**Background**

Water treatment plants, swimming pools and small process plants run plastic pipework of nominal size DN150. Their operators need a hand-operated plastic butterfly valve, clamped between two pipe flanges, to shut off or throttle water and dilute treatment chemicals. One person works it, often with gloves on.

**Goals**

- Seal in both directions at 10 bar and 20 °C, and stand shut at that pressure for years.
- Work from 0 to 60 °C; the permitted pressure may fall as the fluid warms.
- Let no metal touch the fluid, and need no loose flange gaskets.
- Withstand 90 Nm of operating torque, also against either end of travel, with no more than 350 N at the middle of the hand.
- Hold settings no more than 15° apart against 35 Nm of flow torque. The same hand releases the setting with less than 50 N.
- Let the user lock a setting without tools.

**Constraints**

- Space between flange faces: 70 mm (ISO 5752 series 25). The mating pipe bore may be as small as 146 mm and the flanges up to 285 mm across.
- Eight flange bolts up to M20, on circles from 235 to 241.5 mm. On the common 240 mm circle the valve must centre itself on its bolts within 1 mm.
- An actuator must be able to replace the hand control: ISO 5211 F07 (four M8 bolts on 70 mm, 55 mm spigot) with a 17 mm square.
- The hand control reaches no more than 370 mm from the stem axis, and nothing stands more than 260 mm above the pipe axis.
- Mass with the hand control: 4.5 kg at most, so that one person can hold it while fitting bolts.
- Volume: 5,000 a year. It is a mid-priced product: cost matters, but not ahead of tightness.

**Design reasoning**

**What 10 bar and 90 Nm ask for**

1. **The shut disc sets the strength.** A 151 mm disc at 10 bar carries π/4 × 151² × 1 N/mm² = 17.9 kN. Half, 8.95 kN, goes to each stem bearing. The 90 Nm governs the lever, its stops and the joints between hand and disc.

**Keeping the fluid off the metal**

2. **One rubber liner does three sealing jobs.** A seal on the disc's rim would need separate gaskets and would leave the stem holes wetted. An EPDM liner covers the bore, turns out over both faces as the gaskets and closes round the stem. Its crest is 148.5 mm in diameter, so the disc squeezes it by 1.25 mm a side. The crest is 12 mm wide, which keeps the rim on it up to asin(6/75.5) = 4.6° from shut.

3. **The hub ends seal before the stem does.** Flat liner pads lie 69.5 mm from the pipe axis and the hub ends 71 mm, a squeeze of 1.5 mm. Each hub end has an O-ring under a PTFE ring, which lowers friction. The liner grips journal and bush by 0.4 mm a side, with further O-rings behind it.

**Carrying 17.9 kN through a plastic disc**

4. **The stem runs right through.** Two stub shafts would leave the bending to the disc: with the bush's seat at 94 mm and half the load centred at 32 mm, that is 8.95 kN × 62 mm = 555 Nm. A solid 40 mm PVC hub taking that alone would see 555,000/6,283 = 88 MPa, and thickening the plate to help would block the flow.

5. **The stem is a hardened 20 mm square.** The longer lever is the lower one: from the end of the disc's tight seat to the middle of the journal's bearing is 73 mm. That gives 8.95 kN × 73 mm / 1,220 mm³ = about 540 MPa. Stainless 420, hardened to yield near 850 MPa, takes it; annealed 316 yields near 200 MPa. It can be 420 because it stays dry.

6. **The disc is PVC, cored from the back.** Fifteen slots leave ribs from 4 mm thick and a plate about 6.8 mm thick at the middle, thinning to 4.5 mm near the rim. The square is broached to 20.1 mm, parallel over the middle 57 mm, so torque is not left to a short end of a drafted hole.

7. **The bearings are a nylon bush above and the body itself below.** The steel journal runs bare in a reamed bore: 8.95 kN / (19.9 × 24 mm) = 19 MPa on average, more at the inner edge. This saves a second bush.

**One body for several flange drillings**

8. **Slots, not holes.** Round holes would need a body for each drilling. Eight slots 23 mm wide cover bolt circles from 230 to 242 mm. Alone they let the valve sit about 1.5 mm off centre. Four ABS inserts, 90° apart, bed M20 bolts on the 240 mm circle and cut this to about 0.3 mm. They are left out on smaller circles.

9. **The body is PP-GF30, cored throughout.** Solid sections up to 70 mm deep would sink and cool slowly. Pockets open under the liner's lips, behind the bolt bosses, under the top plate and under the foot's cap.

**Holding a setting with one hand**

10. **A lever, not a gearbox.** At 285 mm, the middle of a hand on the end of a 330 mm lever, 90 Nm needs 316 N. A gearbox would cut the force but add cost and slow the quarter turn.

11. **Four thick teeth, not one pin.** At a radius of 39 mm, 35 Nm makes 900 N. One tooth with 18 mm² of contact would see 50 MPa; four see about 12.5 MPa. Steps of 10° would take six teeth, but only 3.2 mm thick, and forcing the latched lever with 90 Nm could overload them and free it in mid-pull. Steps of 15° leave room for 4.8 mm: in bending, four such teeth bear 4 × 4.8² / (6 × 3.2²) = 1.5 times as much. A plate with 10 notches gives the four-toothed pawl seven positions over 90°.

12. **The trigger lifts the pawl.** Its front end pushes the pawl's tail down about 10 mm. The teeth rise about 6.5 mm from a bite of 4.5 mm. The spring gives 40 N at rest and about 55 N when squeezed, which comes to about 22 N at the hand before friction.

13. **A red knob locks it.** A quarter turn puts its foot under the pawl's tail, which then cannot fall. Turned while the trigger is squeezed, it stops at 45° and holds the pawl clear.

14. **A glass-filled nylon hub joins stem and handle.** A square in the PVC handle would load it at four corners. Twelve splines spread the torque: 90 Nm / 16 mm / 960 mm² = about 6 MPa.

15. **Two dogs under the handle end the travel.** They run in the plate at mean radii of about 31 and 41 mm. Sharing equally, each takes 90/0.072 = 1,250 N.

**Making, at 5,000 a year**

- Injection moulding: body, disc, bush, inserts, plate, drive hub, handle, trigger, pawl, knob and caps. Shapes are open, drafted and cored for even walls.
- After moulding: the body's journal bore is reamed; the disc's rim is turned and its square broached.
- Liner: compression moulded in EPDM. Its retaining beads are split into 38 mm lengths so that they strip from the mould.
- Stem: sawn from square bar, turned, tapped, milled, hardened and ground on the journal.
- PTFE rings: turned from tube. Springs: coiled from stainless wire.
- Bought: O-rings, circlip, E-clip, M8 fasteners, sleeves and knurled pins. The knurls end within the handle's walls, so pawl and trigger turn on plain shank.

**Assembly**

1. Fold the liner into the body and seat its collar and lips.
2. Put O-rings and PTFE rings in the hub ends; push in the open disc.
3. Fit the upper O-ring, the circlip, the bush and then the other O-rings to the stem; push it down through the disc.
4. Fit the bottom washer, screw and cap.
5. Bolt the notched plate to the pad through its two sleeves.
6. Build the handle: hub, knob with spring and clip, trigger and its pin, pawl spring, pawl and its pin.
7. Fit the handle in line with the disc, then its washer, screw and cap.
8. Slide in the four inserts.

**Check against the brief**

The changes called for below are not yet in the model: it still has the 20 mm stem and its disc hub.

- Tight both ways at 10 bar, without loose gaskets: to be tested.
- Shut for years at 10 bar: not met yet. I estimate 19 to 25 MPa in the disc's hub, and 29 MPa at one corner of its bore, against a 50-year strength of 25 MPa for PVC. That corner has no margin and the hub at best 25/19 = 1.3, where PVC pressure pipework is given at least 1.6; a disc that breaks could flood someone working downstream. Before release, stem and hub must grow until a new stress calculation shows 1.6 throughout, which costs weight and flow, and then the disc needs a creep test, together with the bush and the body's journal bore, which carry the same load.
- 0 to 60 °C: to be tested, with a pressure limit for warm fluid.
- No metal wetted: met by the layout, as long as the hub-end seals hold; their tightness is to be tested. The flow meets only PVC and EPDM, which by handbook resist dilute treatment chemicals.
- 90 Nm: not met yet, then to be tested. The stop dogs' roots are estimated to just reach yield, and the drive hub has little in hand. A snapped dog would throw the user off balance, so both dogs run with 7 mm radii into walls 4 and 4.5 mm thick that tie the handle's rear ribs. Whether this is enough isn't shown. Their margin is to be worked out for the dog that strikes first, and the drive hub's along with it; a dog that falls short must be made thicker, which takes room from the notched plate. The open-bottomed lever is soft: its grip may move 8 to 10 mm and roll visibly, so the arm's walls must be thickened.
- Hand force: met, 316 N against 350 N; the hand's middle may lie as near as 90 Nm / 350 N = 257 mm.
- Settings: the spacing is met, 15°. Holding 35 Nm is to be tested; it gives only about 12.5 MPa on the teeth, but also loads the pawl's guides and the lever. Forcing the latched lever with 90 Nm brings about 32 MPa. The thicker teeth are there to bear this, but teeth and guides must still be checked at 90 Nm, since a latch that gives way would free the lever in mid-pull.
- Release force: met by calculation, about 22 N plus friction against 50 N, once the hand has taken the flow's torque off the teeth. Under load their steep flanks grip, and at 35 Nm the hand must first push with 35/0.285 = 123 N. The buyer must be asked whether this may come on top of the 50 N; if not, flanks and trigger must change.
- Lock without tools: met, by a quarter turn of the knob. Knob and trigger are still to be tried with gloves.
- Flange space and bolt circles: met, with a 70 mm body and slots for 230 to 242 mm against 235 to 241.5 mm. The disc needs a bore of 134 mm at the flange face, which leaves 6 mm a side in 146 mm. The notched plate's skirt, the lowest part over the flanges, passes 15 mm above a 285 mm flange.
- Centring: met, about 0.3 mm against 1 mm.
- ISO 5211 F07: bolt circle, recess and square are met. The holes are 10.1 mm, not the usual 9 mm, because two also take the plate's sleeves. They take the actuator's M8 bolts with the coarse play of ISO 273, and the recess centres it.
- Reach and height: met, 330 mm against 370 mm, and 235 mm with the knob raised against 260 mm.
- Mass: estimated at 3.6 kg as drawn, against 4.5 kg. Each 2 mm added to the stem's square brings about 0.2 kg more; to be weighed once stem, hub and the arm's walls have grown.
- Mid price: not costed; parts, moulds and assembly must be priced for 5,000 a year before release.

design.py (build123d, millimetres) builds the pieces and their assembly, and ends with product, the parts list, where each made piece names the folder of its shop programs. Its other words: bodies: what moves as one, the first standing still; joins: how the copies of a body hold; joints: a tree, each at 0 in the pose drawn; after: joints that move first; holds_by: the pair that keeps a setting, or hand, or load; stops: copies that meet at the end of a range; followers: pushed along until they touch; springs: their two ends; order: each copy with the way it comes from, and how far; show: about six seconds of the product at work; stands: false if it is held, hung or bolted down; mounted: what a wall, door or bench holds; yearly: how many are made in a year; spec: the ratings, loads, sizes and flows of such a product; turn: leaves its place by turning. Part 1 of 2:

FILE: design.py
"""Thermoplastic wafer butterfly valve, DN150 PN10, with a trigger lever. The pipe runs along x; the disc stands open."""
from math import asin, cos, degrees, radians, sin, sqrt, tan

from build123d import *


DRAFT, CORE_DRAFT = 1, 0.6
PLAY, TIGHT, BARB = 0.2, 0.05, 0.2  # running fit; press fit, and the height of the bead or barb that secures it
LEAD_ANGLE, LEAD_L = 20, 2.5  # lead-in for O-rings, ISO 3601-2
LEAD_W = LEAD_L * tan(radians(LEAD_ANGLE))
SLOPE = tan(radians(CORE_DRAFT))
BASE = (Align.CENTER, Align.CENTER, Align.MIN)

# Body; heights count from the pipe's axis
FACE_TO_FACE = 70  # ISO 5752 series 25
BOLTS, SLOT_W, BOLT_MIN, BOLT_MAX = 8, 23, 230, 242  # for flanges to EN 1092 PN10, ASME B16.5 class 150 and JIS 10K
SLOT_R, SLOT_L = (BOLT_MIN + BOLT_MAX) / 4, (BOLT_MAX - BOLT_MIN) / 2
GROOVE_W, GROOVE_SPAN, GROOVE_PITCH = 2.4, 26, 8
BODY_BORE, BOSS_L, WEB_BLEND = 168, 64, 6
FOOT_H, FOOT_D, POCKET_D, WASHER_Z, NECK_BORE, PAD_Z, PAD_T = 134, 40, 25, -117, 35, 168, 10
RING_D, BOSS_W, BOSS_BLEND, WEB_T, NECK_D, GUSSET_T = 209, 45, 2.5, 7, 42, 4  # sized for even walls
SKIN, BODY_RIB, THIN_WALL, WEB_FLOOR = 3.5, 2.5, 2, -0.3  # what the cores leave of the body
BOSS_WALL, BOSS_CORE_R = 1.7, 2.6  # wall and corners of a boss's core at its mouth
RING_CORES = [(88, 93.3), (96.3, 100.5)]  # radii of two rows of pockets under the liner's lips
RING_RIBS = [[(18, 90)], [(2, 90), (BOLTS, 180 / BOLTS)]]  # number and first angle of the ribs in each row
FOOT_CORE, JOURNAL_BOSS_D = (14.5, 17.8, 31), 28  # radii and depth of the slots in the foot; the journal's tube in the ring
BORE_LAND = BODY_BORE / 2 + LEAD_L
PAD_D, PAD_CIRCLE, SPIGOT_D, SPIGOT_H = 90, 70, 55, 4  # ISO 5211 F07
PAD_KEY_W, PAD_KEY_H = 3, 5.5  # notch for the plate's key
PAD_POCKET = (5, 12)  # diameter and depth of the pockets over the web
GUSSET = [(0, 102), (BOSS_L / 2, 102), (26, PAD_Z - PAD_T - 0.5)]
PLUG_D, PLUG_T, PLUG_H, PLUG_BARB, PRY_GAP, PRY_DEPTH = 38, 1.5, 5, 0.15, 1.5, 3  # bottom cap, and the gap for a blade under its rim
INSERTS, INSERT_ANGLE, INSERT_CIRCLE, INSERT_R = 4, 67.5, 240, 10.3  # the inserts' beds take M20 bolts on the EN 1092 circle
INSERT_RIB_Z = (SLOT_L - GROOVE_PITCH) / 2
INSERT_GRIP = 0.08  # their ribs are this tight in the grooves' waist
AXIS_Z = FOOT_H + PRY_GAP + PLUG_T
DECK = AXIS_Z + PAD_Z

# Liner and disc
CREST_D, CREST_W, MOUTH_D, LIP_D, LIP_X, LIP_T = 148.5, 12, 152, 201, 32, 4
BEAD_W, BEAD_H, FACE_RIBS, FACE_RIB_R, FACE_RIB_H = 4.5, 2.5, (85.5, 94), 1.5, 0.5
BEADS, BEAD_L = 4, 38  # each bead is parted into lengths that strip from the mould
TAB_W, TAB_T, TAB_REACH = 21, 3.5, 115
SEAT_Z, SEAT_R, COLLAR_Z = 69.5, 25, 90
HUG = 0.4  # the liner grips journal and bush by this much a side
DISC_D, HUB_D, HUB_END_D, HUB_END_H, HUB_Z = 151, 40, 44, 8.5, 71
HUB_L = 37  # the hub's width between the slots
FACE_Y, BACK_Y, EDGE_T, RIM_T, RIM_R = 6.5, 22.5, 8, 5, 2  # the plate's two faces at the stem, and its bevelled rim
RIB_PITCH, RIB_REACH, RIB_PEAK, DISC_RIB_T = 26, 68, 16, 4.5
DISC_SLOTS, DISC_SLOT_PITCH, DISC_SLOT_W = 15, 8.8, 4.8  # slots that core the plate from the back and run with the flow
DISC_SLOT_R, DISC_FLOOR = 71.5, 0.3  # their reach, and their floor behind the middle
RELIEF_D, RELIEF_W, RELIEF_R = 25.4, 9.5, 0.8  # each flat of the square bore is relieved between its corners, which evens the hub's wall
RIM_STOCK = 0.5  # as moulded
THRUST_D, THRUST_BORE, THRUST_T = 40, 26, 1.5

# Stem and bush
STEM_W, STEM_R, STEM_TOP, STEM_FOOT = 20, 4, 201, WASHER_Z - PLAY  # drawn square bar, h9
SEAT_W = STEM_W + PLAY  # its moulded seat in the bush
CORED_W, BROACH_W, BROACH_R = 19.5, STEM_W + PLAY / 2, STEM_R + PLAY / 4  # its seat in the disc, as moulded and as broached
JOURNAL_D, JOURNAL_Z = STEM_W - PLAY / 2, -58
CORED_D = 19  # the journal's bore as moulded; it is reamed parallel
THROAT_Z = BORE_LAND + (STEM_W - CORED_D) / 2 * LEAD_L / LEAD_W
DRIVE_W, DRIVE_D, DRIVE_Z, NICK_D, NICK_Z = 17, 22, 166, 20, 180  # ISO 5211 square
CLIP_GROOVE, CLIP_W, CLIP_T, CLIP_D = 23.9, 1.3, 1.2, 30  # DIN 471 for 25 mm, which the stem measures over its corners
TAP_D, TAP_DRILL, TAP_L, DRILL_L = 8, 6.8, 17, 22
JOURNAL_END = [(JOURNAL_D / 2 - 1, STEM_FOOT), (JOURNAL_D / 2, STEM_FOOT + 2.5), (JOURNAL_D / 2, JOURNAL_Z - 3), (JOURNAL_D / 2 + 3, JOURNAL_Z)]
DRIVE_END = [(DRIVE_D / 2 - 0.5, STEM_TOP), (DRIVE_D / 2, STEM_TOP - 0.5), (DRIVE_D / 2, DRIVE_Z), (DRIVE_D / 2 + 2, DRIVE_Z)]
BUSH_TOP, BUSH_FOOT, BUSH_NOSE_D, BUSH_WAIST, WAIST_Z = 157, 74, 28, 25, (102, 147)
BUSH_SEAT = (88, 100)  # the parallel length of its bore, which takes the stem's side load
BUSH_PLAY, BUSH_LOBE_W = 0.15, 12  # four lobes on the waist's corners bear in the neck
LOBE_GROOVES, LOBE_PITCH, LOBE_GROOVE_W, LOBE_ROOT = 7, 7.2, 2.2, 29  # grooves that core the lobes and hold grease

# O-rings: bore and cord; a gland's height and width count in cords
BUSH_RING, DISC_RING, JOURNAL_RING, SQUARE_RING = (29, 3.55), (32, 2.5), (15, 3), (20, 2.5)
GLAND_H, GLAND_W = 0.78, 1.25
JOURNAL_ROOT, JOURNAL_GLAND, SQUARE_GROOVE, STEM_GLAND = 15.6, 3.8, 1.5, 3  # the stem's two grooves: root or depth, and width
SQUARE_RING_Z, JOURNAL_RING_Z, BUSH_RING_Z = 140, -96, ((COLLAR_Z + WAIST_Z[0]) / 2, (BUSH_TOP + WAIST_Z[1]) / 2)
STEM_GROOVES = [(JOURNAL_ROOT, JOURNAL_RING_Z - JOURNAL_GLAND / 2, JOURNAL_GLAND), (CLIP_GROOVE, BUSH_TOP, CLIP_W), (NICK_D, NICK_Z, CLIP_W)]

# Notched plate; heights count from the pad
PLATE_T, PLATE_HOLE, CROWN_R, TRACK_R, HEAD_D = 13, 24, 28, 37, 14
RIM_GROOVE, GROOVE_END = (27, 34), 9  # radii of the rear groove, and how far it runs past the axes
GROOVE_DEPTH, GROOVE_R = 9, 1
TEETH_H, TEETH_R, TEETH_ARC, ROOT_TOP, ROOT_FOOT = 10.5, 42, 150, 34.5, 39.5
TRAVEL, STEP, NOTCH_W, NOTCH_H = 90, 15, 5, 8.5
FLANK, ENTRY, ROOT_R, STOP_R = 5, 0.6, 0.8, 3  # self-locking flanks, their chamfers, and the root radii of teeth and end stops
INNER_CORE, OUTER_CORE, PLATE_RIB = (16, 23.5, 0, 9.5), (27, 33.5, 0, 7.5), 2.5  # radii, mouth and floor of the pockets between four ribs underneath
LUG_CORE_R, LUG_CORES = 39, [(3.5, 58, 77, 9.5), (5, 31, 36, 1.5)]  # width, end angles and depth of the slots in each lug

# Handle; heights count from the pad. A plan is x and half width, a side is x and height
DOME_R, DOME_H, DOME_TOP_R, SKIRT_H = 54, 57, 23, 15
ARM_X, ARM_Z, CHEEK_X, LEVER_L, GRIP_W, GRIP_TOP, GRIP_R = 187, 4, 246, 330, 32.5, 51.5, 4
ARM_PLAN, ARM_BACK = [(0, 31), (110, 24.4), (190, 17.3)], [(0, 52.5), (100, 55.5), (ARM_X, 54)]
PANEL_PLAN = [(0, 30.4), (200, 19.2)]
PANEL_SIDE = [(105, 52.5), (150, 51), (177, 45), (185.5, 35), (178, 24), (158, 14), (130, 6.5), (105, 5)]
CHEEK_PLAN = [(170, 17.8), (250, 17.8)]
CHEEK_TOP, CHEEK_FOOT = [(CHEEK_X, 29), (175, 28), (175, ARM_Z)], [(ARM_X, ARM_Z), (218, 9), (CHEEK_X, 17)]
GRIP_PLAN = [(ARM_X - 5, GRIP_W / 2), (LEVER_L, GRIP_W / 2)]
GRIP_FOOT = [(ARM_X - 5, 21), (CHEEK_X, 21), (278, 23.5), (307, 28), (315, 27.5), (325, 24), (LEVER_L + 1, 23.5)]
PIN_D, PIN_CHAMFER, PAWL_PIN, TRIGGER_PIN, PAWL_PIN_L, TRIGGER_PIN_L = 6, 0.6, (84, 28.5), (216.5, 17), 50, 32
KNURL_L, KNURL_TEETH, KNURL_DEPTH = 3, 24, 0.15  # a pin's knurl ends within the handle's wall, so pawl and trigger turn on its plain shank
WALL, GRIP_WALL, RIB_T, RIB_Z, ROOF_Z = 4.5, 3.5, 3, PLATE_T + 1.5, 50.5
WELL_D, WELL_Z, SOCKET_Z, SCREW_HOLE = 38, 42, 37, 9
DOME_RIBS, STAY_ANGLE, STAY_T = (80, 130, 180, 230, 280), 30.5, 5.3
DOG_W, DOG_Z, DOG_T, DOG_PLAY = 7.5, 1, 5, 0.5  # two dogs end the travel: width and foot of the outer, thickness of the inner
BRACE_R, BRACE_T, DOG_ROOT = 39, 4, 7  # the wall that braces the outer dog, and the radius at both dogs' roots
CAP_D, CAP_TOP_D, CAP_H, CAP_HOLLOW, CAP_RIBS, CAP_SKIRT, CAP_SLOT = 43, 35, 4, 1.4, 10, 5, (2.4, 8.5)

# Drive hub
DRIVE_HUB_D, SQUARE_HOLE, SQUARE_R, SPLINES, SPLINE_W, SPLINE_R = 28, DRIVE_W + PLAY / 2, 2, 12, 3.6, 18
FLANGE_Z, FLANGE_R, FLANGE_T = PLATE_T + 1, 19, 2.5
SQUARE_SEAT = 8  # the parallel length of its square, which takes the lever's torque

# Pawl, trigger, lock knob and their springs
PAWL_W, PAWL_TOP, PAWL_TEETH, BITE, SHELL, SWING = 46.8, 36, 4, 4.5, 3, 8.5
NOSE_Z, TAIL_Z, BACKING_R = TEETH_H + 0.5, 22, TEETH_R + 3
PAWL_PLAN = [(30.5, 16.5), (44, PAWL_W / 2), (110, 19.4), (155, 13.5)]
GUIDE_X, GUIDE_H, GUIDE_PLAY = (44.5, 54), 10, 0.3  # pads by which its nose bears on the walls of the arm, with room for the nylon to swell
PAWL_FLOOR = [(70, NOSE_Z), (118, TAIL_Z)]
TAIL_RAMP = [(144, PAWL_TOP), (151, TAIL_Z + SHELL)]
TRIGGER_PLAN, TRIGGER_TOP = [(147, 8), (195, 11.5), (322, 11.5)], 31.5
TRIGGER_FLOOR = [(160, TAIL_Z + SHELL), (208, 10), (222, 10), (240, 12)]
REST_X, STOP_X = 166, 310  # ribs that end the trigger's swing
KNOB_X, KNOB_Z, KNOB_D, LOBE_X, LOBE_R, WAIST_R, WING_H, MARK_W = 137, 56, 18, 12, 3.7, 35, 9.5, 3
HOLD, LOCK = 45, 90  # the knob's settings that hold the pawl clear, and that block it
DETENT_H, DETENT_RAMP, KNOB_LIFT = 0.5, 30, 0.7
BARREL_D, SHANK_D, KEYWAY_W, KEY_Z, KEY_T, KEY_H = 12, 7, 8.8, TAIL_Z - KNOB_LIFT - 2 * PLAY, 3, 7.5
E_CLIP_GROOVE, E_CLIP_D, E_CLIP_T, E_CLIP_Z = 10, 20, 1.2, 42.3  # DIN 6799
SPRING_X, SPRING_Z = 58, NOSE_Z + SHELL
PAWL_SPRING = (1.4, 12, ROOF_Z - SPRING_Z)  # wire, outside and fitted length
KNOB_SPRING = (1.2, 15.5, ROOF_Z - E_CLIP_Z - E_CLIP_T)

# M8 fasteners: ISO 4762, ISO 7089, ISO 7093, ISO 7040
STEM_SCREW_L, HANDLE_SCREW_L, PLATE_SCREW_L = 16, 25, 30
WASHER, WIDE_WASHER, NUT_W, NUT_H, NUT_COLLAR = (8.4, 16, 1.6), (8.4, 24, 2), 13, 6.8, (6.1, 5.2, 2.4)
SLEEVE = (8.2, 10, 15)  # dowels the plate to the pad, and limits how far its screw squeezes them
SLEEVE_HOLE = SLEEVE[1] + PLAY / 2  # the pad's four holes take a sleeve, or an M8 bolt with the coarse play of ISO 273
UNDER_PAD = WASHER[1] * SLOPE - PAD_T
HEAD_Z = UNDER_PAD + SLEEVE[2] + PLAY


def mirrored(half):
    """The whole outline of a shape that is symmetric about its first axis."""
    return [(u, -v) for u, v in half] + half[::-1]


def bore_r(d, z):
    """Radius of a drafted stem bore at this distance from the pipe's axis."""
    return d / 2 + (z - BORE_LAND) * SLOPE


def trough(inner, outer, mouth, floor):
    """Section of a drafted ring pocket."""
    lean = abs(floor - mouth) * tan(radians(DRAFT))
    corners = [(inner, mouth), (outer, mouth), (outer - lean, floor), (inner + lean if inner else 0, floor)]
    return corners if floor > mouth else corners[::-1]


def bead(r, mouth, inward, barb=BARB):
    """Wall of a cap's skirt or of its seat, from the mouth inward: lead-in, throat and bead."""
    return [(r + barb * rise, mouth + inward * barb * depth) for rise, depth in ((1, 0), (0, 3), (0, 5), (1, 8), (1, 11), (0, 14))]


def liner_back():
    """Half of the face on which the liner lies in the body: bore, lip and bead, as radius and distance from the middle."""
    bore, lip = BODY_BORE / 2, LIP_D / 2
    return [(bore, 0), (bore + LIP_X * SLOPE, LIP_X), (lip - BEAD_W, LIP_X), (lip - BEAD_W, LIP_X - BEAD_H), (lip, LIP_X - BEAD_H)]


def boss_core():
    """The horseshoe by which a bolt boss is cored from the back."""
    wall = BOSS_WALL + BOSS_L / 2 * SLOPE
    with BuildPart() as core:
        with BuildSketch(Plane.XY.offset(-FACE_TO_FACE / 2)) as shoe:
            with Locations(((BOLT_MAX - BOSS_W) / 2, 0)):
                SlotCenterToCenter(BOSS_W, BOSS_W - 2 * wall)
            with Locations((SLOT_R, 0)):
                SlotCenterToCenter(SLOT_L, SLOT_W + 2 * wall, mode=Mode.SUBTRACT)
                RectangleRounded(GROOVE_PITCH + GROOVE_W + 2 * THIN_WALL, GROOVE_SPAN + 2 * THIN_WALL, THIN_WALL, mode=Mode.SUBTRACT)
            Circle(LIP_D / 2 + BOSS_WALL, mode=Mode.SUBTRACT)
            fillet(shoe.vertices().sort_by(Axis.X)[:4], BOSS_CORE_R)
        extrude(amount=(FACE_TO_FACE + BOSS_L) / 2 - SKIN, taper=CORE_DRAFT)
    return core.part


def ring_cores():
    """The pockets by which the ring is cored from both faces, under the liner's lips."""
    with BuildPart() as cores:
        for (inner, outer), ribs in zip(RING_CORES, RING_RIBS):
            with BuildSketch(Plane.XY.offset(-FACE_TO_FACE / 2)):
                Circle(outer)
                Circle(inner, mode=Mode.SUBTRACT)
                for count, angle in ribs:
                    with PolarLocations(inner, count, angle):
                        Rectangle(SLOT_W, THIN_WALL, mode=Mode.SUBTRACT)
        extrude(amount=(FACE_TO_FACE - THIN_WALL) / 2, taper=CORE_DRAFT)
        mirror(about=Plane.XY)
    return cores.part

def make_body(reamed=True):
    """Lies on its back: the pipe runs along z, the stem along y."""
    face, ring_r, pad = FACE_TO_FACE / 2, RING_D / 2, Plane.ZX.offset(PAD_Z)
    with BuildPart() as body:
        with BuildSketch() as ring:  # ring and bolt bosses
            Circle(ring_r)
            with PolarLocations((BOLT_MAX - BOSS_W) / 2, BOLTS, 180 / BOLTS):
                SlotCenterToCenter(BOSS_W, BOSS_W)
            fillet(ring.vertices().sort_by_distance((0, 0, 0))[:2 * BOLTS], BOSS_BLEND)
        extrude(amount=BOSS_L / 2, taper=CORE_DRAFT)
        with BuildSketch(Plane.XY.offset(BOSS_L / 2)):  # raised face
            Circle(ring_r - BOSS_L / 2 * SLOPE - 0.1)
        extrude(amount=face - BOSS_L / 2, taper=DRAFT)
        with BuildPart():  # gusset and top pad
            with BuildSketch():
                Rectangle(GUSSET_T, 2 * PAD_Z)
                with Locations((0, PAD_Z)):
                    Rectangle(2 * PAD_D, 2 * PAD_T)
            extrude(amount=face, taper=CORE_DRAFT)
            with BuildSketch():
                Polygon(*GUSSET, (PAD_D / 2, GUSSET[-1][1]), (PAD_D / 2, PAD_Z), (0, PAD_Z))
            revolve(axis=Axis.Y, mode=Mode.INTERSECT)
        mirror(about=Plane.XY)
        with BuildPart():  # the web has eight sides, and runs on up the neck
            with BuildSketch() as web:
                RegularPolygon(BOLT_MAX / 2, BOLTS, rotation=180 / BOLTS)
                Rectangle(PAD_D - BOSS_W, PAD_Z, align=(Align.CENTER, Align.MIN))
                offset(amount=(BOSS_W - 1) / 2 + WEB_BLEND)
                offset(amount=-WEB_BLEND)
                split(bisect_by=Plane.XZ.offset(PAD_T / 2 - PAD_Z))
            extrude(amount=WEB_T / 2, taper=CORE_DRAFT)
            mirror(about=Plane.XY)
            with BuildSketch(Plane.XY.offset(-WEB_T / 2)):  # it is hollowed from the back
                offset(web.sketch, -THIN_WALL)
            extrude(amount=WEB_T / 2 + WEB_FLOOR, taper=DRAFT, mode=Mode.SUBTRACT)
        with Locations(Plane.XZ):  # foot
            Cylinder(FOOT_D / 2, FOOT_H, align=BASE)
        add(ring_cores(), mode=Mode.SUBTRACT)
        for plane, d, length in ((Plane.ZX, NECK_D, PAD_Z), (Plane.XZ, JOURNAL_BOSS_D, ring_r)):  # neck, and the journal's tube
            with Locations(plane):
                Cylinder(d / 2, length, align=BASE)
        with PolarLocations(0, BOLTS, 180 / BOLTS):
            add(boss_core(), mode=Mode.SUBTRACT)
        with Locations(pad.offset(-PAD_POCKET[1] - THIN_WALL)), PolarLocations(PAD_CIRCLE / 2, 2, 90):  # walls of the pad's pockets
            Cylinder(PAD_POCKET[0] / 2 + THIN_WALL, PAD_T, align=BASE)
        with BuildSketch(Plane.XZ):  # seat of the liner
            Polygon((0, 0), *liner_back(), (LIP_D / 2 + 0.1, face), (0, face))
            mirror(about=Plane.XZ)
        revolve(mode=Mode.SUBTRACT)
        with BuildSketch(Plane.XY.offset(LIP_X + LIP_T - TAB_T)), Locations((ring_r, 0)):  # notch for the liner's tab
            Rectangle(TAB_W, TAB_W + 1)
        extrude(amount=TAB_T, taper=-DRAFT, mode=Mode.SUBTRACT)
        with BuildSketch():  # neck bore, pad recess, journal bore and foot pocket
            mouth = PAD_Z - SPIGOT_H
            neck_r = bore_r(NECK_BORE, mouth - LEAD_L)
            Polygon((0, 0), (NECK_BORE / 2, 0), (NECK_BORE / 2, BORE_LAND), (neck_r, mouth - LEAD_L), (neck_r + LEAD_W, mouth), (0, mouth))
            Polygon(*trough(0, SPIGOT_D / 2 + 0.1, PAD_Z, mouth))
            Polygon((0, -FOOT_H), *bead(POCKET_D / 2, -FOOT_H, 1, PLUG_BARB), (POCKET_D / 2 - 0.15, WASHER_Z),
                    (bore_r(CORED_D, -WASHER_Z), WASHER_Z), (CORED_D / 2, -THROAT_Z), (STEM_W / 2 + LEAD_W, -BODY_BORE / 2), (STEM_W / 2 + LEAD_W, 0), (0, 0))
        revolve(axis=Axis.Y, mode=Mode.SUBTRACT)
        if reamed:
            with Locations(Plane.XZ.offset(FOOT_H)):
                Hole(STEM_W / 2, FOOT_H)
        with BuildSketch(Plane.XZ.offset(FOOT_H)):  # the foot is cored under its cap
            Circle(FOOT_CORE[1])
            Circle(FOOT_CORE[0], mode=Mode.SUBTRACT)
            with PolarLocations(FOOT_CORE[0], 4):
                Rectangle(FOOT_D / 2, THIN_WALL, mode=Mode.SUBTRACT)
        extrude(amount=-FOOT_CORE[2], taper=CORE_DRAFT, mode=Mode.SUBTRACT)
        with BuildSketch(pad):  # the pad is cored under the plate
            Circle(PAD_D / 2 - BODY_RIB)
            Rectangle(FACE_TO_FACE - 2 * BODY_RIB, PAD_D, mode=Mode.INTERSECT)
            Circle(SPIGOT_D / 2 + BODY_RIB, mode=Mode.SUBTRACT)
            Rectangle(BODY_RIB, PAD_D, mode=Mode.SUBTRACT)
            Rectangle(PAD_D, PAD_KEY_W + 2 * BODY_RIB, align=(Align.MIN, Align.CENTER), mode=Mode.SUBTRACT)
            for count, angle, d in ((4, 45, SLEEVE_HOLE), (2, 90, PAD_POCKET[0])):
                with PolarLocations(PAD_CIRCLE / 2, count, angle):
                    Circle(d / 2 + SKIN, mode=Mode.SUBTRACT)
        extrude(amount=SKIN - PAD_T, taper=DRAFT, mode=Mode.SUBTRACT)
        with BuildSketch(pad.offset(-SPIGOT_H)):
            Circle(SPIGOT_D / 2)
            Circle(NECK_D / 2, mode=Mode.SUBTRACT)
            with PolarLocations(NECK_D / 2, 4):
                Rectangle(NECK_D / 2, BODY_RIB, mode=Mode.SUBTRACT)
        extrude(amount=SPIGOT_H + SKIN - PAD_T, taper=DRAFT, mode=Mode.SUBTRACT)
        with Locations(pad), PolarLocations(PAD_CIRCLE / 2, 4, 45):
            Hole(SLEEVE_HOLE / 2, PAD_T + 1)
        with BuildSketch(pad), PolarLocations(PAD_CIRCLE / 2, 2, 90):
            Circle(PAD_POCKET[0] / 2)
        extrude(amount=-PAD_POCKET[1], taper=DRAFT, mode=Mode.SUBTRACT)
        with BuildSketch(pad):
            Rectangle(PAD_D, PAD_KEY_W + PLAY / 2, align=(Align.MIN, Align.CENTER))
        extrude(amount=-PAD_KEY_H, taper=DRAFT, mode=Mode.SUBTRACT)
        with BuildPart(mode=Mode.SUBTRACT):  # bolt slots, narrowest at the middle
            flare = FACE_TO_FACE * SLOPE
            with BuildSketch(Plane.XY.offset(-face)), PolarLocations(SLOT_R, BOLTS, 180 / BOLTS):
                SlotCenterToCenter(SLOT_L, SLOT_W + flare)
            with BuildSketch(Plane.XY.offset(-face)), PolarLocations(SLOT_R, BOLTS, 180 / BOLTS), GridLocations(GROOVE_PITCH, 0, 2, 1):
                SlotOverall(GROOVE_SPAN + flare, GROOVE_W + flare, rotation=90)
            extrude(amount=face, taper=CORE_DRAFT)
            mirror(about=Plane.XY)
    return body.part


def make_liner():
    """Lies like the body."""
    face, wall = LIP_X + LIP_T, MOUTH_D / 2 + 1
    with BuildPart() as liner:
        with BuildSketch(Plane.XZ) as section:
            Polygon((MOUTH_D / 2, face), (CREST_D / 2, CREST_W / 2), (CREST_D / 2, 0), *liner_back(), (LIP_D / 2, face))
            fillet(section.vertices().group_by(Axis.Y)[-1].sort_by(Axis.X)[0], 2.5)
            with Locations(*[(r, face + FACE_RIB_H - FACE_RIB_R) for r in FACE_RIBS]):
                Circle(FACE_RIB_R)
            mirror(about=Plane.XZ)
        revolve()
        with BuildSketch():  # gaps in the beads
            Circle(RING_D / 2)
            Circle(LIP_D / 2 - 2 * BEAD_W, mode=Mode.SUBTRACT)
            with PolarLocations((LIP_D - BEAD_W) / 2, BEADS):
                Rectangle(2 * BEAD_W, BEAD_L, mode=Mode.SUBTRACT)
        extrude(amount=LIP_X, both=True, mode=Mode.SUBTRACT)
        with BuildSketch():  # pads for the disc's hub, and the collar in the neck
            Polygon((0, SEAT_Z), (SEAT_R, SEAT_Z), (SEAT_R + 4, wall), (0, wall))
            mirror(about=Plane.XZ)
            with Locations((0, wall)):
                Rectangle(NECK_BORE / 2, COLLAR_Z - wall, align=Align.MIN)
        revolve(axis=Axis.Y)
        with Locations(Plane.ZX.offset(COLLAR_Z)):
            CounterBoreHole(JOURNAL_D / 2 - HUG, BUSH_NOSE_D / 2 - HUG, COLLAR_Z)
        with BuildSketch(Plane.XY.offset(face)), Locations((TAB_REACH, 0)):  # tab
            RectangleRounded(TAB_REACH - LIP_D / 2 + BEAD_W, TAB_W, 3, align=(Align.MAX, Align.CENTER))
        extrude(amount=-TAB_T)
    return liner.part


def disc_bore(broached):
    """Two drafted cores meet in the hub and mould the square with its reliefs and lead-ins; a broach makes a long parallel seat for the stem's corners."""
    half = HUB_Z - THRUST_T
    with BuildPart() as bore:
        with BuildSketch() as core:
            with PolarLocations(0, 2, angular_range=180):
                Rectangle(HUB_D, RELIEF_W)
            Circle(RELIEF_D / 2, mode=Mode.INTERSECT)
            fillet(core.vertices().filter_by(lambda v: Vector(v).length > RELIEF_W and abs(v.Y) > 1), RELIEF_R)
            RectangleRounded(CORED_W, CORED_W, STEM_R + (CORED_W - STEM_W) / 2)
        extrude(amount=half, taper=-CORE_DRAFT)
        for start, taper in [(half - LEAD_L - 2, LEAD_ANGLE)] + ([(0, 0)] if broached else []):
            with BuildSketch(Plane.XY.offset(start)):
                RectangleRounded(BROACH_W, BROACH_W, BROACH_R)
            extrude(amount=half - start, taper=-taper)
        mirror(about=Plane.XY)
    return bore.part


def disc_rib(reach):
    """A rib that runs out of the hub and falls toward the rim."""
    with BuildPart() as rib:
        with BuildSketch():
            Rectangle(DISC_D, DISC_RIB_T)
        extrude(amount=HUB_D, taper=DRAFT)
        with BuildSketch(Plane.XZ):
            Polygon((-reach, 0), (reach, 0), (reach, EDGE_T / 2), (0, RIB_PEAK), (-reach, EDGE_T / 2))
        extrude(amount=DISC_RIB_T, both=True, mode=Mode.INTERSECT)
        fillet(rib.edges().filter_by(lambda e: e.center().Z > EDGE_T and abs(e.center().Y) > 1), 1)
    return rib.part


def disc_rim(stock=0):
    """Section of the rim, about the y axis: a land that is part of a sphere, between two bevels."""
    apex = (DISC_D + RIM_T) / 2
    with BuildSketch() as rim:
        Circle(DISC_D / 2 + stock)
        Polygon(*mirrored([(0, HUB_D), (apex - HUB_D, HUB_D), (apex - 1, 1)]), mode=Mode.INTERSECT)
        fillet(rim.vertices().filter_by(lambda v: 1 < abs(v.Y) < RIM_T), RIM_R)
    return rim.sketch


def make_disc(stock=0, broached=True):
    bore, cord = DISC_RING
    end_r, edge = HUB_END_D / 2, DISC_D / 2 + 1
    with BuildPart() as disc:
        with BuildSketch():
            with BuildLine():
                back = ThreePointArc((edge, EDGE_T / 2), (0, BACK_Y), (-edge, EDGE_T / 2))
                Polyline(back @ 1, (-edge, -EDGE_T / 2), (0, -FACE_Y), (edge, -EDGE_T / 2), back @ 0)
            make_face()
        extrude(amount=HUB_Z, both=True)
        revolve(disc_rim(stock).faces(), Axis.Y, mode=Mode.INTERSECT)
        with BuildSketch(Plane.XZ.offset(-BACK_Y)):  # coring
            with GridLocations(0, DISC_SLOT_PITCH, 1, DISC_SLOTS):
                Rectangle(DISC_D, DISC_SLOT_W)
            Circle(DISC_SLOT_R, mode=Mode.INTERSECT)
        extrude(amount=BACK_Y - DISC_FLOOR, taper=DRAFT, mode=Mode.SUBTRACT)
        with BuildSketch():  # hub
            Circle(HUB_D / 2)
            split(bisect_by=Plane.XZ)
            Trapezoid(HUB_L, HUB_D, 90 - DRAFT, align=(Align.CENTER, Align.MIN))
            Circle(HUB_D / 2, mode=Mode.INTERSECT)
        extrude(amount=HUB_Z, both=True)
        with BuildSketch(Plane.XZ):  # its collars are chamfered to slide onto the liner's pads
            Polygon((0, HUB_Z - HUB_END_H), (HUB_L / 2 - 1, HUB_Z - HUB_END_H), (end_r, HUB_Z - HUB_END_H + 2), (end_r, HUB_Z - 1), (end_r - 1, HUB_Z), (0, HUB_Z))
            mirror(about=Plane.XZ)
        revolve()
        for z in (-RIB_PITCH, 0, RIB_PITCH):
            with Locations(Location((0, 0, z), (90, 0, 0))):
                add(disc_rib(sqrt(RIB_REACH ** 2 - z ** 2)))
        with BuildSketch(Plane.XZ):  # seats of the anti-friction rings and O-rings
            with Locations((0, HUB_Z - THRUST_T)):
                Rectangle((THRUST_D + PLAY) / 2, THRUST_T, align=Align.MIN)
                with Locations(((bore + cord) / 2, 0)):
                    Rectangle(GLAND_W * cord, 2 * GLAND_H * cord)
            mirror(about=Plane.XZ)
        revolve(mode=Mode.SUBTRACT)
        add(disc_bore(broached), mode=Mode.SUBTRACT)
    return disc.part


def make_stem():
    with BuildPart() as stem:
        with BuildSketch(Plane.XY.offset(STEM_FOOT)) as bar:
            RectangleRounded(STEM_W, STEM_W, STEM_R)
        extrude(amount=STEM_TOP - STEM_FOOT)
        with BuildSketch(Plane.XZ):  # turned ends and grooves
            Polygon((0, STEM_FOOT), *JOURNAL_END, *DRIVE_END[::-1], (0, STEM_TOP))
            for root, z, width in STEM_GROOVES:
                with Locations((root / 2, z)):
                    Rectangle(STEM_W, width, align=Align.MIN, mode=Mode.SUBTRACT)
        revolve(mode=Mode.INTERSECT)
        with BuildSketch(Plane.XY.offset(DRIVE_Z)):
            Circle(STEM_W)
            Rectangle(DRIVE_W, DRIVE_W, mode=Mode.SUBTRACT)
        extrude(amount=STEM_TOP - DRIVE_Z, mode=Mode.SUBTRACT)
        with BuildSketch(Plane.XY.offset(SQUARE_RING_Z)):
            Circle(STEM_W)
            offset(bar.sketch_local, -SQUARE_GROOVE, mode=Mode.SUBTRACT)
        extrude(amount=STEM_GLAND / 2, both=True, mode=Mode.SUBTRACT)
        with Locations(Plane.XY.offset(STEM_TOP), Plane.YX.offset(-STEM_FOOT)):
            CounterBoreHole(TAP_DRILL / 2, TAP_D / 2, TAP_L, DRILL_L)
    return stem.part


def make_bush():
    cord, nose = BUSH_RING[1], BUSH_NOSE_D / 2
    with BuildPart() as bush:
        with BuildSketch(Plane.XZ):
            Polygon((0, BUSH_FOOT), (nose - LEAD_W, BUSH_FOOT), (nose, BUSH_FOOT + LEAD_L), (nose + (COLLAR_Z - BUSH_FOOT) * SLOPE, COLLAR_Z - PLAY),
                    *[(bore_r(NECK_BORE, z) - BUSH_PLAY, z) for z in (COLLAR_Z, BUSH_TOP)], (0, BUSH_TOP))
            for z in BUSH_RING_Z:
                with Locations((bore_r(NECK_BORE, z), z)):
                    Polygon(*mirrored([(-GLAND_H * cord, GLAND_W * cord / 2), (0, GLAND_W * cord / 2 + PLAY)]), mode=Mode.SUBTRACT)
            with Locations((0, sum(WAIST_Z) / 2)), GridLocations(0, LOBE_PITCH, 1, LOBE_GROOVES):
                Polygon(*mirrored([(LOBE_ROOT / 2, LOBE_GROOVE_W / 2 - PLAY), (NECK_D / 2, LOBE_GROOVE_W / 2)]), mode=Mode.SUBTRACT)
        revolve()
        with BuildPart(mode=Mode.SUBTRACT):  # four flats make the waist; the lobes between them bear in the neck
            with BuildSketch(Plane.XY.offset(WAIST_Z[0])):
                lobe, flat_end = BUSH_LOBE_W / 2, BUSH_WAIST / sqrt(2) - BUSH_LOBE_W / 2
                Polygon((flat_end, lobe), (NECK_BORE, lobe - 0.5), (lobe, NECK_BORE), (lobe, flat_end))
                mirror(about=Plane.XZ)
            extrude(amount=WAIST_Z[1] - WAIST_Z[0])
            with BuildSketch(Plane.ZY.offset(-NECK_D / 2)), Locations((sum(WAIST_Z) / 2, 0)):
                Rectangle(WAIST_Z[1] - WAIST_Z[0], NECK_D)
            extrude(amount=NECK_D / 2, taper=DRAFT, mode=Mode.INTERSECT)
            mirror(about=Plane.YZ)
        low, high = BUSH_SEAT  # square bore: the seat, a drafted length to each end, and the O-ring's lead-in
        for start, end, taper in ((low, high, 0), (low, BUSH_FOOT, CORE_DRAFT), (high, BUSH_TOP, CORE_DRAFT), (BUSH_TOP - LEAD_L - 1, BUSH_TOP, LEAD_ANGLE)):
            with BuildSketch(Plane.XY.offset(start)):
                RectangleRounded(SEAT_W, SEAT_W, STEM_R + PLAY / 2, rotation=45)
            extrude(amount=end - start, taper=-taper, mode=Mode.SUBTRACT)
    return bush.part

def make_notched_plate():
    notches = PolarLocations(TEETH_R, TEETH_ARC // STEP, 90 - STEP * (PAWL_TEETH - 1) / 2, TEETH_ARC)
    with BuildPart() as plate:
        with BuildSketch() as deck:  # crown and the two screw lugs
            Circle(PAD_D / 2)
            Polygon((0, 0), *[Vector(PAD_D, 0).rotate(Axis.Z, (k * TEETH_ARC - TRAVEL) / 2) for k in (-1, 0, 1)], align=None, mode=Mode.SUBTRACT)
            Circle(CROWN_R)
            fillet(deck.vertices().sort_by_distance((0, 0, 0))[:2], 4)
        extrude(amount=PLATE_T, taper=DRAFT)
        fillet(plate.edges().group_by(Axis.Z)[-1], 1)
        Cone(TEETH_R + PLAY, TEETH_R, TEETH_H, align=BASE)
        with BuildSketch(Plane.YX.offset(-TEETH_H)), notches:
            Rectangle(2 * (TEETH_R - ROOT_TOP + 1), NOTCH_W)
        extrude(amount=NOTCH_H, taper=FLANK, mode=Mode.SUBTRACT)
        Cone(ROOT_FOOT, ROOT_TOP, TEETH_H, align=BASE)
        fillet(plate.edges(Select.NEW).filter_by(lambda e: e.bounding_box().size.Z > BITE), ROOT_R)
        with BuildSketch(Plane.YX.offset(-TEETH_H)), notches:  # their mouths are chamfered
            Rectangle(2 * (TEETH_R - ROOT_TOP), NOTCH_W + 2 * ENTRY)
        extrude(amount=2 * ENTRY, taper=45, mode=Mode.SUBTRACT)
        # the track and the groove in which the handle's two stop dogs run
        for inner, outer, end, depth, corner in ((TRACK_R, DOME_R, (DOG_W + PLAY) / 2, PLATE_T, STOP_R), (*RIM_GROOVE, GROOVE_END, GROOVE_DEPTH, GROOVE_R + DOG_PLAY)):
            with BuildSketch(Plane.YX.offset(-PLATE_T)) as track:
                Circle(outer)
                Circle(inner, mode=Mode.SUBTRACT)
                with Locations((-end, end)):
                    Rectangle(PAD_D, PAD_D, align=(Align.MIN, Align.MAX), mode=Mode.INTERSECT)
                fillet(track.edges().filter_by(GeomType.LINE).vertices(), corner)
            extrude(amount=depth, taper=DRAFT, mode=Mode.SUBTRACT)
        with BuildSketch(Plane.YX):  # the skirt lies on a flat of the pad
            Circle(PAD_D / 2)
            with Locations((0, FACE_TO_FACE / 2 + PLAY / 2)):
                Rectangle(PAD_D / 2, PAD_D, align=(Align.CENTER, Align.MIN), mode=Mode.INTERSECT)
        extrude(amount=PAD_T, taper=DRAFT)
        with BuildPart(mode=Mode.SUBTRACT):  # coring
            with BuildSketch(Plane.XZ):
                Polygon(*trough(*OUTER_CORE))
            revolve()
            with BuildSketch(), Locations((GROOVE_END + SKIN, -GROOVE_END - SKIN)):  # the outer ring stays clear of the rear groove
                Rectangle(PAD_D, PAD_D, align=(Align.MAX, Align.MIN))
            extrude(amount=PLATE_T, taper=-DRAFT, mode=Mode.SUBTRACT)
            with BuildSketch(Plane.XZ):
                Polygon(*trough(*INNER_CORE))
            revolve()
            for width, start, end, depth in LUG_CORES:  # the lugs are slotted along the thrust of the stops
                with BuildSketch():
                    for angles in ((start, end), (270 - end, 270 - start)):
                        SlotArc(Edge.make_circle(LUG_CORE_R, start_angle=angles[0], end_angle=angles[1]), width)
                extrude(amount=depth, taper=DRAFT)
            with BuildSketch(Plane.XY.offset(-PAD_T)), Locations(((FACE_TO_FACE + PAD_D) / 4 - 0.5, 0)):  # so is the skirt
                SlotOverall(28, 3.5, rotation=90)
            extrude(amount=PAD_T - 2, taper=DRAFT)
            with PolarLocations(PAD_CIRCLE / 2, 2, 45):
                Cone(HEAD_D / 2 + 2, HEAD_D / 2 + 2.3, PLATE_T, align=BASE, mode=Mode.SUBTRACT)
            with BuildSketch(Plane.XY.offset(-PAD_T)), PolarLocations(CROWN_R, 4):  # ribs leave the plate solid along both axes
                Rectangle(PAD_D / 2, PLATE_RIB)
            extrude(amount=PAD_T + PLATE_T, taper=-DRAFT, mode=Mode.SUBTRACT)
        with BuildSketch(Plane.YX), Locations((0, FACE_TO_FACE / 2 + 1)):  # key
            Rectangle(PAD_KEY_W, (FACE_TO_FACE - SPIGOT_D) / 2, align=(Align.CENTER, Align.MAX))
        extrude(amount=PAD_KEY_H - PLAY, taper=DRAFT)
        Cone(PLATE_HOLE / 2, PLATE_HOLE / 2 + PLAY, PLATE_T, align=BASE, mode=Mode.SUBTRACT)
        with Locations((0, 0, HEAD_Z)), PolarLocations(PAD_CIRCLE / 2, 2, 45):
            Cone(HEAD_D / 2 - PLAY, HEAD_D / 2, PLATE_T - HEAD_Z, align=BASE, mode=Mode.SUBTRACT)
            Cylinder(SLEEVE_HOLE / 2, 2 * HEAD_Z, mode=Mode.SUBTRACT)
    return plate.part


def splines(play):
    """The drafted splines by which the handle turns its hub."""
    grow = play + (SOCKET_Z - FLANGE_Z) * SLOPE
    with BuildPart() as splined:
        with BuildSketch(Plane.XY.offset(FLANGE_Z)):
            Circle(DRIVE_HUB_D / 2 + grow)
            with PolarLocations(0, SPLINES, 180 / SPLINES):
                Rectangle(SPLINE_R + grow, SPLINE_W + 2 * grow, align=(Align.MIN, Align.CENTER))
        extrude(amount=SOCKET_Z - FLANGE_Z, taper=CORE_DRAFT)
    return splined.part


def make_drive_hub():
    """Glass-filled socket that spreads the square's torque into the handle; its floor lies on the stem's end."""
    floor = STEM_TOP - PAD_Z
    with BuildPart() as hub:
        add(splines(0))
        with Locations(Location((0, 0, SOCKET_Z), (180, 0, 0))):  # lead-in for the press
            Cone(SPLINE_R - LEAD_W, SPLINE_R - LEAD_W + SOCKET_Z * LEAD_W / LEAD_L, SOCKET_Z, align=BASE, mode=Mode.INTERSECT)
        with BuildSketch(Plane.XY.offset(FLANGE_Z)):  # a flange hoops the mouth
            Circle(FLANGE_R)
        extrude(amount=FLANGE_T, taper=DRAFT)
        for start, taper in ((floor, 0), (floor - SQUARE_SEAT, CORE_DRAFT), (FLANGE_Z + 1, 45)):  # square: its seat, a drafted length and the lead-in
            with BuildSketch(Plane.XY.offset(start)):
                RectangleRounded(SQUARE_HOLE, SQUARE_HOLE, SQUARE_R)
            extrude(amount=FLANGE_Z - start, taper=-taper, mode=Mode.SUBTRACT)
        Hole(SCREW_HOLE / 2)
    return hub.part


def dome(inset):
    """The handle's dome, or with an inset the room under it."""
    r = DOME_R - inset
    with BuildPart() as hub:
        with BuildSketch(Plane.XZ):
            with BuildLine():
                skirt = Line((r, 0), (r - SKIRT_H * tan(radians(DRAFT)), SKIRT_H))
                crown = TangentArc(skirt @ 1, (DOME_TOP_R - inset / 3, DOME_H - inset), tangent=skirt % 1)
                Polyline(crown @ 1, (0, DOME_H - inset), (0, 0), (r, 0))
            make_face()
        revolve()
    return hub.part


def prism(plan, z=ARM_Z):
    """A drafted block that rises from a symmetric plan."""
    with BuildPart() as block:
        with BuildSketch(Plane.XY.offset(z)):
            Polygon(*mirrored(plan))
        extrude(amount=DOME_H)
        draft(block.faces().filter_by(Axis.Z, reverse=True), Plane.XY.offset(z), DRAFT)
    return block.part


def dog_wall(r, thickness, dog_w):
    """A curved wall that ties the rear ribs, and runs into a stop dog with a radius on each side."""
    with BuildPart() as wall:
        with BuildSketch(Plane.XY.offset(PLATE_T + DOG_PLAY)):
            SlotArc(Edge.make_circle(r, start_angle=DOME_RIBS[1], end_angle=DOME_RIBS[-2]), thickness)
        extrude(amount=DOME_H, taper=-CORE_DRAFT)
        with BuildSketch(Plane.YZ), Locations((0, PLATE_T + DOG_PLAY + DOG_ROOT)), GridLocations(DOME_R + dog_w, 0, 2, 1):
            RectangleRounded(DOME_R, DOME_H, DOG_ROOT, align=(Align.CENTER, Align.MAX))
        extrude(amount=-DOME_R, mode=Mode.SUBTRACT)
    return wall.part


def handle_room():
    """The hollow under dome, arm and grip, less the bosses and ribs that hang in it."""
    lean = radians(SWING)
    squeezed = TRIGGER_PIN[1] + (TRIGGER_TOP - TRIGGER_PIN[1]) / cos(lean) + (STOP_X + RIB_T / 2 - TRIGGER_PIN[0]) * tan(lean)
    dog_r = RIM_GROOVE[1] - DOG_PLAY
    with BuildPart() as room:
        add(prism([(x, y - WALL) for x, y in ARM_PLAN[:2]] + [(x, GRIP_W / 2 - GRIP_WALL) for x in (ARM_X, LEVER_L - GRIP_WALL)], 0))
        with BuildSketch(Plane.XZ):
            Polygon((0, 0), (LEVER_L, 0), (LEVER_L, GRIP_TOP - GRIP_R), (ARM_X - WALL, GRIP_TOP - GRIP_R), (REST_X, ROOF_Z), (0, ROOF_Z))
        extrude(amount=DOME_R, both=True, mode=Mode.INTERSECT)
        add(dome(WALL))
        add(dog_wall(dog_r - DOG_T / 2, DOG_T - DOG_PLAY, 2 * (GROOVE_END - PLAY)), mode=Mode.SUBTRACT)
        add(dog_wall(BRACE_R, BRACE_T, DOG_W - 2 * PLAY), mode=Mode.SUBTRACT)
        for angle in DOME_RIBS:
            with BuildSketch(Plane.XY.offset(RIB_Z)):
                Rectangle(DOME_R, RIB_T, rotation=angle, align=(Align.MIN, Align.CENTER))
        with BuildSketch(Plane.XY.offset(PLATE_T - GROOVE_DEPTH + DOG_PLAY)) as dog:  # one dog runs in the plate's groove
            Circle(dog_r)
            Circle(dog_r - DOG_T, mode=Mode.SUBTRACT)
            Rectangle(DOME_R, 2 * (GROOVE_END - PLAY), align=(Align.MAX, Align.CENTER), mode=Mode.INTERSECT)
            fillet(dog.edges().filter_by(GeomType.LINE).vertices(), GROOVE_R)
        with BuildSketch(Plane.XY.offset(DOG_Z)), Locations((-TRACK_R - DOG_PLAY, 0)):  # the other in its track
            RectangleRounded(DOME_R, DOG_W - 2 * PLAY, STOP_R - DOG_PLAY, align=(Align.MAX, Align.CENTER))
        for angle, side in ((STAY_ANGLE, Align.MIN), (-STAY_ANGLE, Align.MAX)):  # stays of the walls that hold the pawl
            with BuildSketch(Plane.XY.offset(FLANGE_Z)):
                Rectangle(DOME_R, STAY_T, rotation=angle, align=(Align.MIN, side))
        for x, z in ((REST_X, TRIGGER_TOP), (STOP_X, squeezed)):  # the trigger's stops
            with BuildSketch(Plane.XY.offset(z)), Locations((x, 0)):
                Rectangle(RIB_T, DOME_R)
        extrude(amount=DOME_H, taper=-CORE_DRAFT, mode=Mode.SUBTRACT)
        with BuildSketch(Plane.XZ):  # socket boss and the wall of the well
            Polygon(*trough(0, WELL_D / 2 + WALL, DOME_H, RIB_Z))
        revolve(mode=Mode.SUBTRACT)
        with Locations(Location((SPRING_X, 0, ROOF_Z), (180, 0, 0))):
            add(spring_cup(PAWL_SPRING, SHELL), mode=Mode.SUBTRACT)
        with Locations(Location((KNOB_X, 0, ROOF_Z), (180, 0, 0))):  # its rim meets the clip, and ends the knob's lift
            add(spring_cup(KNOB_SPRING, KNOB_SPRING[2] - KNOB_LIFT), mode=Mode.SUBTRACT)
    return room.part


def spring_cup(spring, depth):
    with BuildPart() as cup:
        with BuildSketch(Plane.XZ):
            Polygon(*trough(spring[1] / 2 + 0.5, spring[1] / 2 + 2.5, 0, depth))
        revolve()
    return cup.part


def detent(length):
    """The V-rib under the knob's skirt, or one of its grooves."""
    with BuildPart() as rib:
        with BuildSketch(Plane.YZ), Locations((0, KNOB_Z)):
            spread = 2 * DETENT_H / tan(radians(DETENT_RAMP))
            Polygon((0, -DETENT_H), (spread, DETENT_H), (-spread, DETENT_H))
        extrude(amount=length / 2, both=True)
    return rib.part


def make_handle():
    with BuildPart() as handle:
        with BuildSketch(Plane.XZ):  # arm
            with BuildLine():
                ThreePointArc(*ARM_BACK)
                Polyline(ARM_BACK[-1], (ARM_X, 0), (0, 0), ARM_BACK[0])
            make_face()
        extrude(amount=DOME_R, both=True)
        add(prism(ARM_PLAN), mode=Mode.INTERSECT)
        fillet(handle.edges().filter_by(lambda e: e.center().Z > ROOF_Z and e.center().X > WALL), 2)
        with BuildPart():  # cheeks for the trigger's pin
            with BuildSketch(Plane.XZ) as cheek:
                with BuildLine():
                    ThreePointArc(*CHEEK_FOOT)
                    Polyline(CHEEK_FOOT[-1], *CHEEK_TOP, CHEEK_FOOT[0])
                make_face()
                fillet(cheek.vertices().group_by(Axis.X)[-1], 3)
            extrude(amount=DOME_R, both=True)
            add(prism(CHEEK_PLAN), mode=Mode.INTERSECT)
        with BuildPart() as panels:  # raised side panels
            with BuildSketch(Plane.XZ):
                with BuildLine():
                    Spline(*PANEL_SIDE)
                    Line(PANEL_SIDE[0], PANEL_SIDE[-1])
                make_face()
            extrude(amount=DOME_R, both=True)
            add(prism(PANEL_PLAN), mode=Mode.INTERSECT)
            fillet(panels.edges().sort_by(SortBy.LENGTH)[-2:], 1.5)
        with BuildPart() as grip:
            add(prism(GRIP_PLAN))
            split(bisect_by=Plane.XY.offset(GRIP_TOP), keep=Keep.BOTTOM)
            fillet(grip.edges().filter_by(lambda e: e.center().Z > SKIRT_H and e.center().X > ARM_X), GRIP_R)
            with BuildSketch(Plane.XZ):
                with BuildLine():
                    Spline(*GRIP_FOOT)
                    Polyline(GRIP_FOOT[0], (GRIP_FOOT[0][0], 0), (GRIP_FOOT[-1][0], 0), GRIP_FOOT[-1])
                make_face()
            extrude(amount=DOME_R, both=True, mode=Mode.SUBTRACT)
        add(dome(0))
        fillet(handle.edges(Select.NEW).filter_by(lambda e: e.center().Z > ARM_Z + 1), 3)
        with BuildSketch(Plane.XY.offset(ROOF_Z)), Locations((KNOB_X, 0)):  # the knob's seat, and the marks that stop its wing
            Circle(KNOB_D / 2)
        extrude(amount=KNOB_Z - ROOF_Z)
        with Locations(*[Location((KNOB_X, 0, 0), angle) for angle in (0, HOLD, LOCK)]):
            add(detent(KNOB_D - 1), mode=Mode.SUBTRACT)
        gap = 2 * degrees(asin((LOBE_R + MARK_W / 2) / (2 * LOBE_X)))
        with BuildPart() as marks:
            with BuildSketch(Plane.XY.offset(ROOF_Z)), Locations((KNOB_X, 0)), PolarLocations(0, 2):
                SlotArc(Edge.make_circle(LOBE_X, start_angle=LOCK + gap, end_angle=180 - gap), MARK_W)
            extrude(amount=KNOB_Z + MARK_W - ROOF_Z)
            fillet(marks.edges().group_by(Axis.Z)[-1], 0.8)
        add(handle_room(), mode=Mode.SUBTRACT)
        add(splines(-TIGHT / 2), mode=Mode.SUBTRACT)
        with BuildSketch(Plane.XZ):  # room for the hub's flange, well for the screw, and the cap's seat
            Polygon(*trough(0, FLANGE_R + 1.5, 0, FLANGE_Z + FLANGE_T + 0.5))
            Polygon((0, WELL_Z), (WELL_D / 2 - 0.1, WELL_Z), *bead(WELL_D / 2, DOME_H, -1)[::-1], (0, DOME_H))
            Rectangle(SCREW_HOLE / 2, DOME_H, align=Align.MIN)
        revolve(mode=Mode.SUBTRACT)
        with Locations((KNOB_X, 0, KNOB_Z)):
            Hole((BARREL_D + PLAY) / 2, 2 * WALL)
        with BuildSketch(Plane.XZ), Locations(PAWL_PIN, TRIGGER_PIN):
            Circle((PIN_D - TIGHT) / 2)
        extrude(amount=DOME_R, both=True, mode=Mode.SUBTRACT)
        for pin, length in ((PAWL_PIN, PAWL_PIN_L), (TRIGGER_PIN, TRIGGER_PIN_L)):  # recesses round the pins' ends
            with Locations((pin[0], 0, pin[1])), GridLocations(0, length + WALL - 1, 1, 2):
                Cylinder(PIN_D / 2 + 1, WALL, rotation=(90, 0, 0), mode=Mode.SUBTRACT)
    return handle.part


def channel(plan, floor, top, rounding=0):
    """A drafted trough that is open at the top; plan and floor as for the handle. A rounded one is widest at its top, a plain one at its floor."""
    with BuildPart() as shell:
        for inset, mode in ((0, Mode.ADD), (SHELL, Mode.SUBTRACT)):
            with BuildPart(mode=mode) as block:
                with BuildSketch() as outline:
                    Polygon(*mirrored(plan))
                    offset(amount=-inset)
                    ends = outline.vertices().group_by(Axis.X)
                    fillet(ends[0] + ends[-1], WALL - inset if rounding else 1.5)
                extrude(amount=top)
                lean = (Plane.XY.offset(top), -DRAFT) if inset or rounding else (Plane.XY, DRAFT)
                draft(block.faces().filter_by(lambda f: 1 < f.center().Z < top - 1), *lean)
                with BuildSketch(Plane.XZ) as side, Locations((0, inset)):
                    Polygon((0, floor[0][1]), *floor, (LEVER_L, floor[-1][1]), (LEVER_L, top), (0, top))
                    fillet(side.vertices().sort_by(Axis.X)[2:-2], 10)
                extrude(amount=PAWL_W, both=True, mode=Mode.INTERSECT)
                if rounding and not inset:
                    underside = Shell(block.faces().filter_by(lambda f: f.normal_at().Z < -0.5))
                    fillet(ShapeList(e for e in underside.edges() if sum(e in f.edges() for f in underside.faces()) == 1), rounding)
    return shell.part


def make_pawl():
    under_nose = Plane.XY.reverse().offset(-NOSE_Z)
    with BuildPart() as pawl:
        half, flank = (NOTCH_W - PLAY) / 2, tan(radians(FLANK))
        drift = (PAWL_PIN[1] - TEETH_H + BITE / 2) / (PAWL_PIN[0] - TEETH_R)  # the nose moves inward as it rises
        for angle in [STEP * (k + 0.5) for k in range(PAWL_TEETH // 2)]:  # chamfered teeth; the outer flanks are relieved for the drift
            inner, outer = ([(half + 2 * ENTRY, NOSE_Z), (half + ENTRY - PLAY, TEETH_H), (half - ENTRY * flank, TEETH_H - ENTRY),
                             (half - ENTRY * flank - (BITE - 2 * ENTRY) * lean, TEETH_H - BITE + ENTRY), (half - BITE * lean - ENTRY, TEETH_H - BITE)]
                            for lean in (flank, flank + drift * sin(radians(angle))))
            with BuildSketch(Plane.YZ.rotated((0, 0, angle)).offset(ROOT_TOP)):
                Polygon(*[(-y, z) for y, z in inner], *outer[::-1])
            extrude(amount=BACKING_R + 1 - ROOT_TOP)
        mirror(about=Plane.XZ)
        Cone(ROOT_FOOT + 1, ROOT_TOP + 1, NOSE_Z, align=BASE, mode=Mode.SUBTRACT)
        with BuildSketch(Plane.XZ):  # the wall that backs them
            Polygon(*trough(BACKING_R, BACKING_R + SHELL, NOSE_Z, TEETH_H - BITE))
        revolve()
        with BuildSketch(under_nose):
            Polygon(*mirrored(PAWL_PLAN))
            offset(amount=-2 * PLAY)
            Rectangle(LEVER_L, PAWL_W - 2 * SHELL, mode=Mode.INTERSECT)
        extrude(amount=NOSE_Z, taper=DRAFT, mode=Mode.INTERSECT)
        add(channel(PAWL_PLAN, PAWL_FLOOR, PAWL_TOP))
        with BuildPart():  # guide pads
            add(prism([(x, y - WALL - GUIDE_PLAY) for x, y in ARM_PLAN[:2]], 0))
            with BuildSketch(Plane.XY.offset(NOSE_Z)):
                Polygon(*mirrored([(x, PAWL_W) for x in GUIDE_X]))
                Rectangle(LEVER_L, PAWL_W - WALL, mode=Mode.SUBTRACT)
            extrude(amount=GUIDE_H, mode=Mode.INTERSECT)
        with BuildSketch(Plane.XY.offset(SPRING_Z)), Locations((BACKING_R, 0)):  # cross rib for the side load
            Rectangle(SHELL, PAWL_W - SHELL)
        extrude(amount=PAWL_PIN[1] - SPRING_Z, taper=DRAFT)
        with Locations((SPRING_X, 0, SPRING_Z)):
            add(spring_cup(PAWL_SPRING, SHELL))
        with BuildSketch(Plane.XZ):  # the tail is open for the trigger's nose
            Polygon(*TAIL_RAMP, (REST_X, TAIL_Z + SHELL), (REST_X, PAWL_TOP))
        extrude(amount=PAWL_W, both=True, mode=Mode.SUBTRACT)
        with BuildSketch(Plane.XY.offset(TAIL_Z)), Locations((KNOB_X + 0.5, 0)):  # the knob's foot passes here
            RectangleRounded(BARREL_D + 4, KEYWAY_W, 1)
        extrude(amount=SHELL, mode=Mode.SUBTRACT)
        with BuildSketch(Plane.XZ), Locations(PAWL_PIN):
            Circle((PIN_D + PLAY) / 2)
        extrude(amount=PAWL_W, both=True, mode=Mode.SUBTRACT)
    return pawl.part


def make_trigger():
    with BuildPart() as trigger:
        add(channel(TRIGGER_PLAN, TRIGGER_FLOOR, TRIGGER_TOP, rounding=2))
        with BuildSketch(Plane.XZ), Locations(TRIGGER_PIN):
            Circle((PIN_D + PLAY) / 2)
        extrude(amount=PAWL_W, both=True, mode=Mode.SUBTRACT)
    return trigger.part
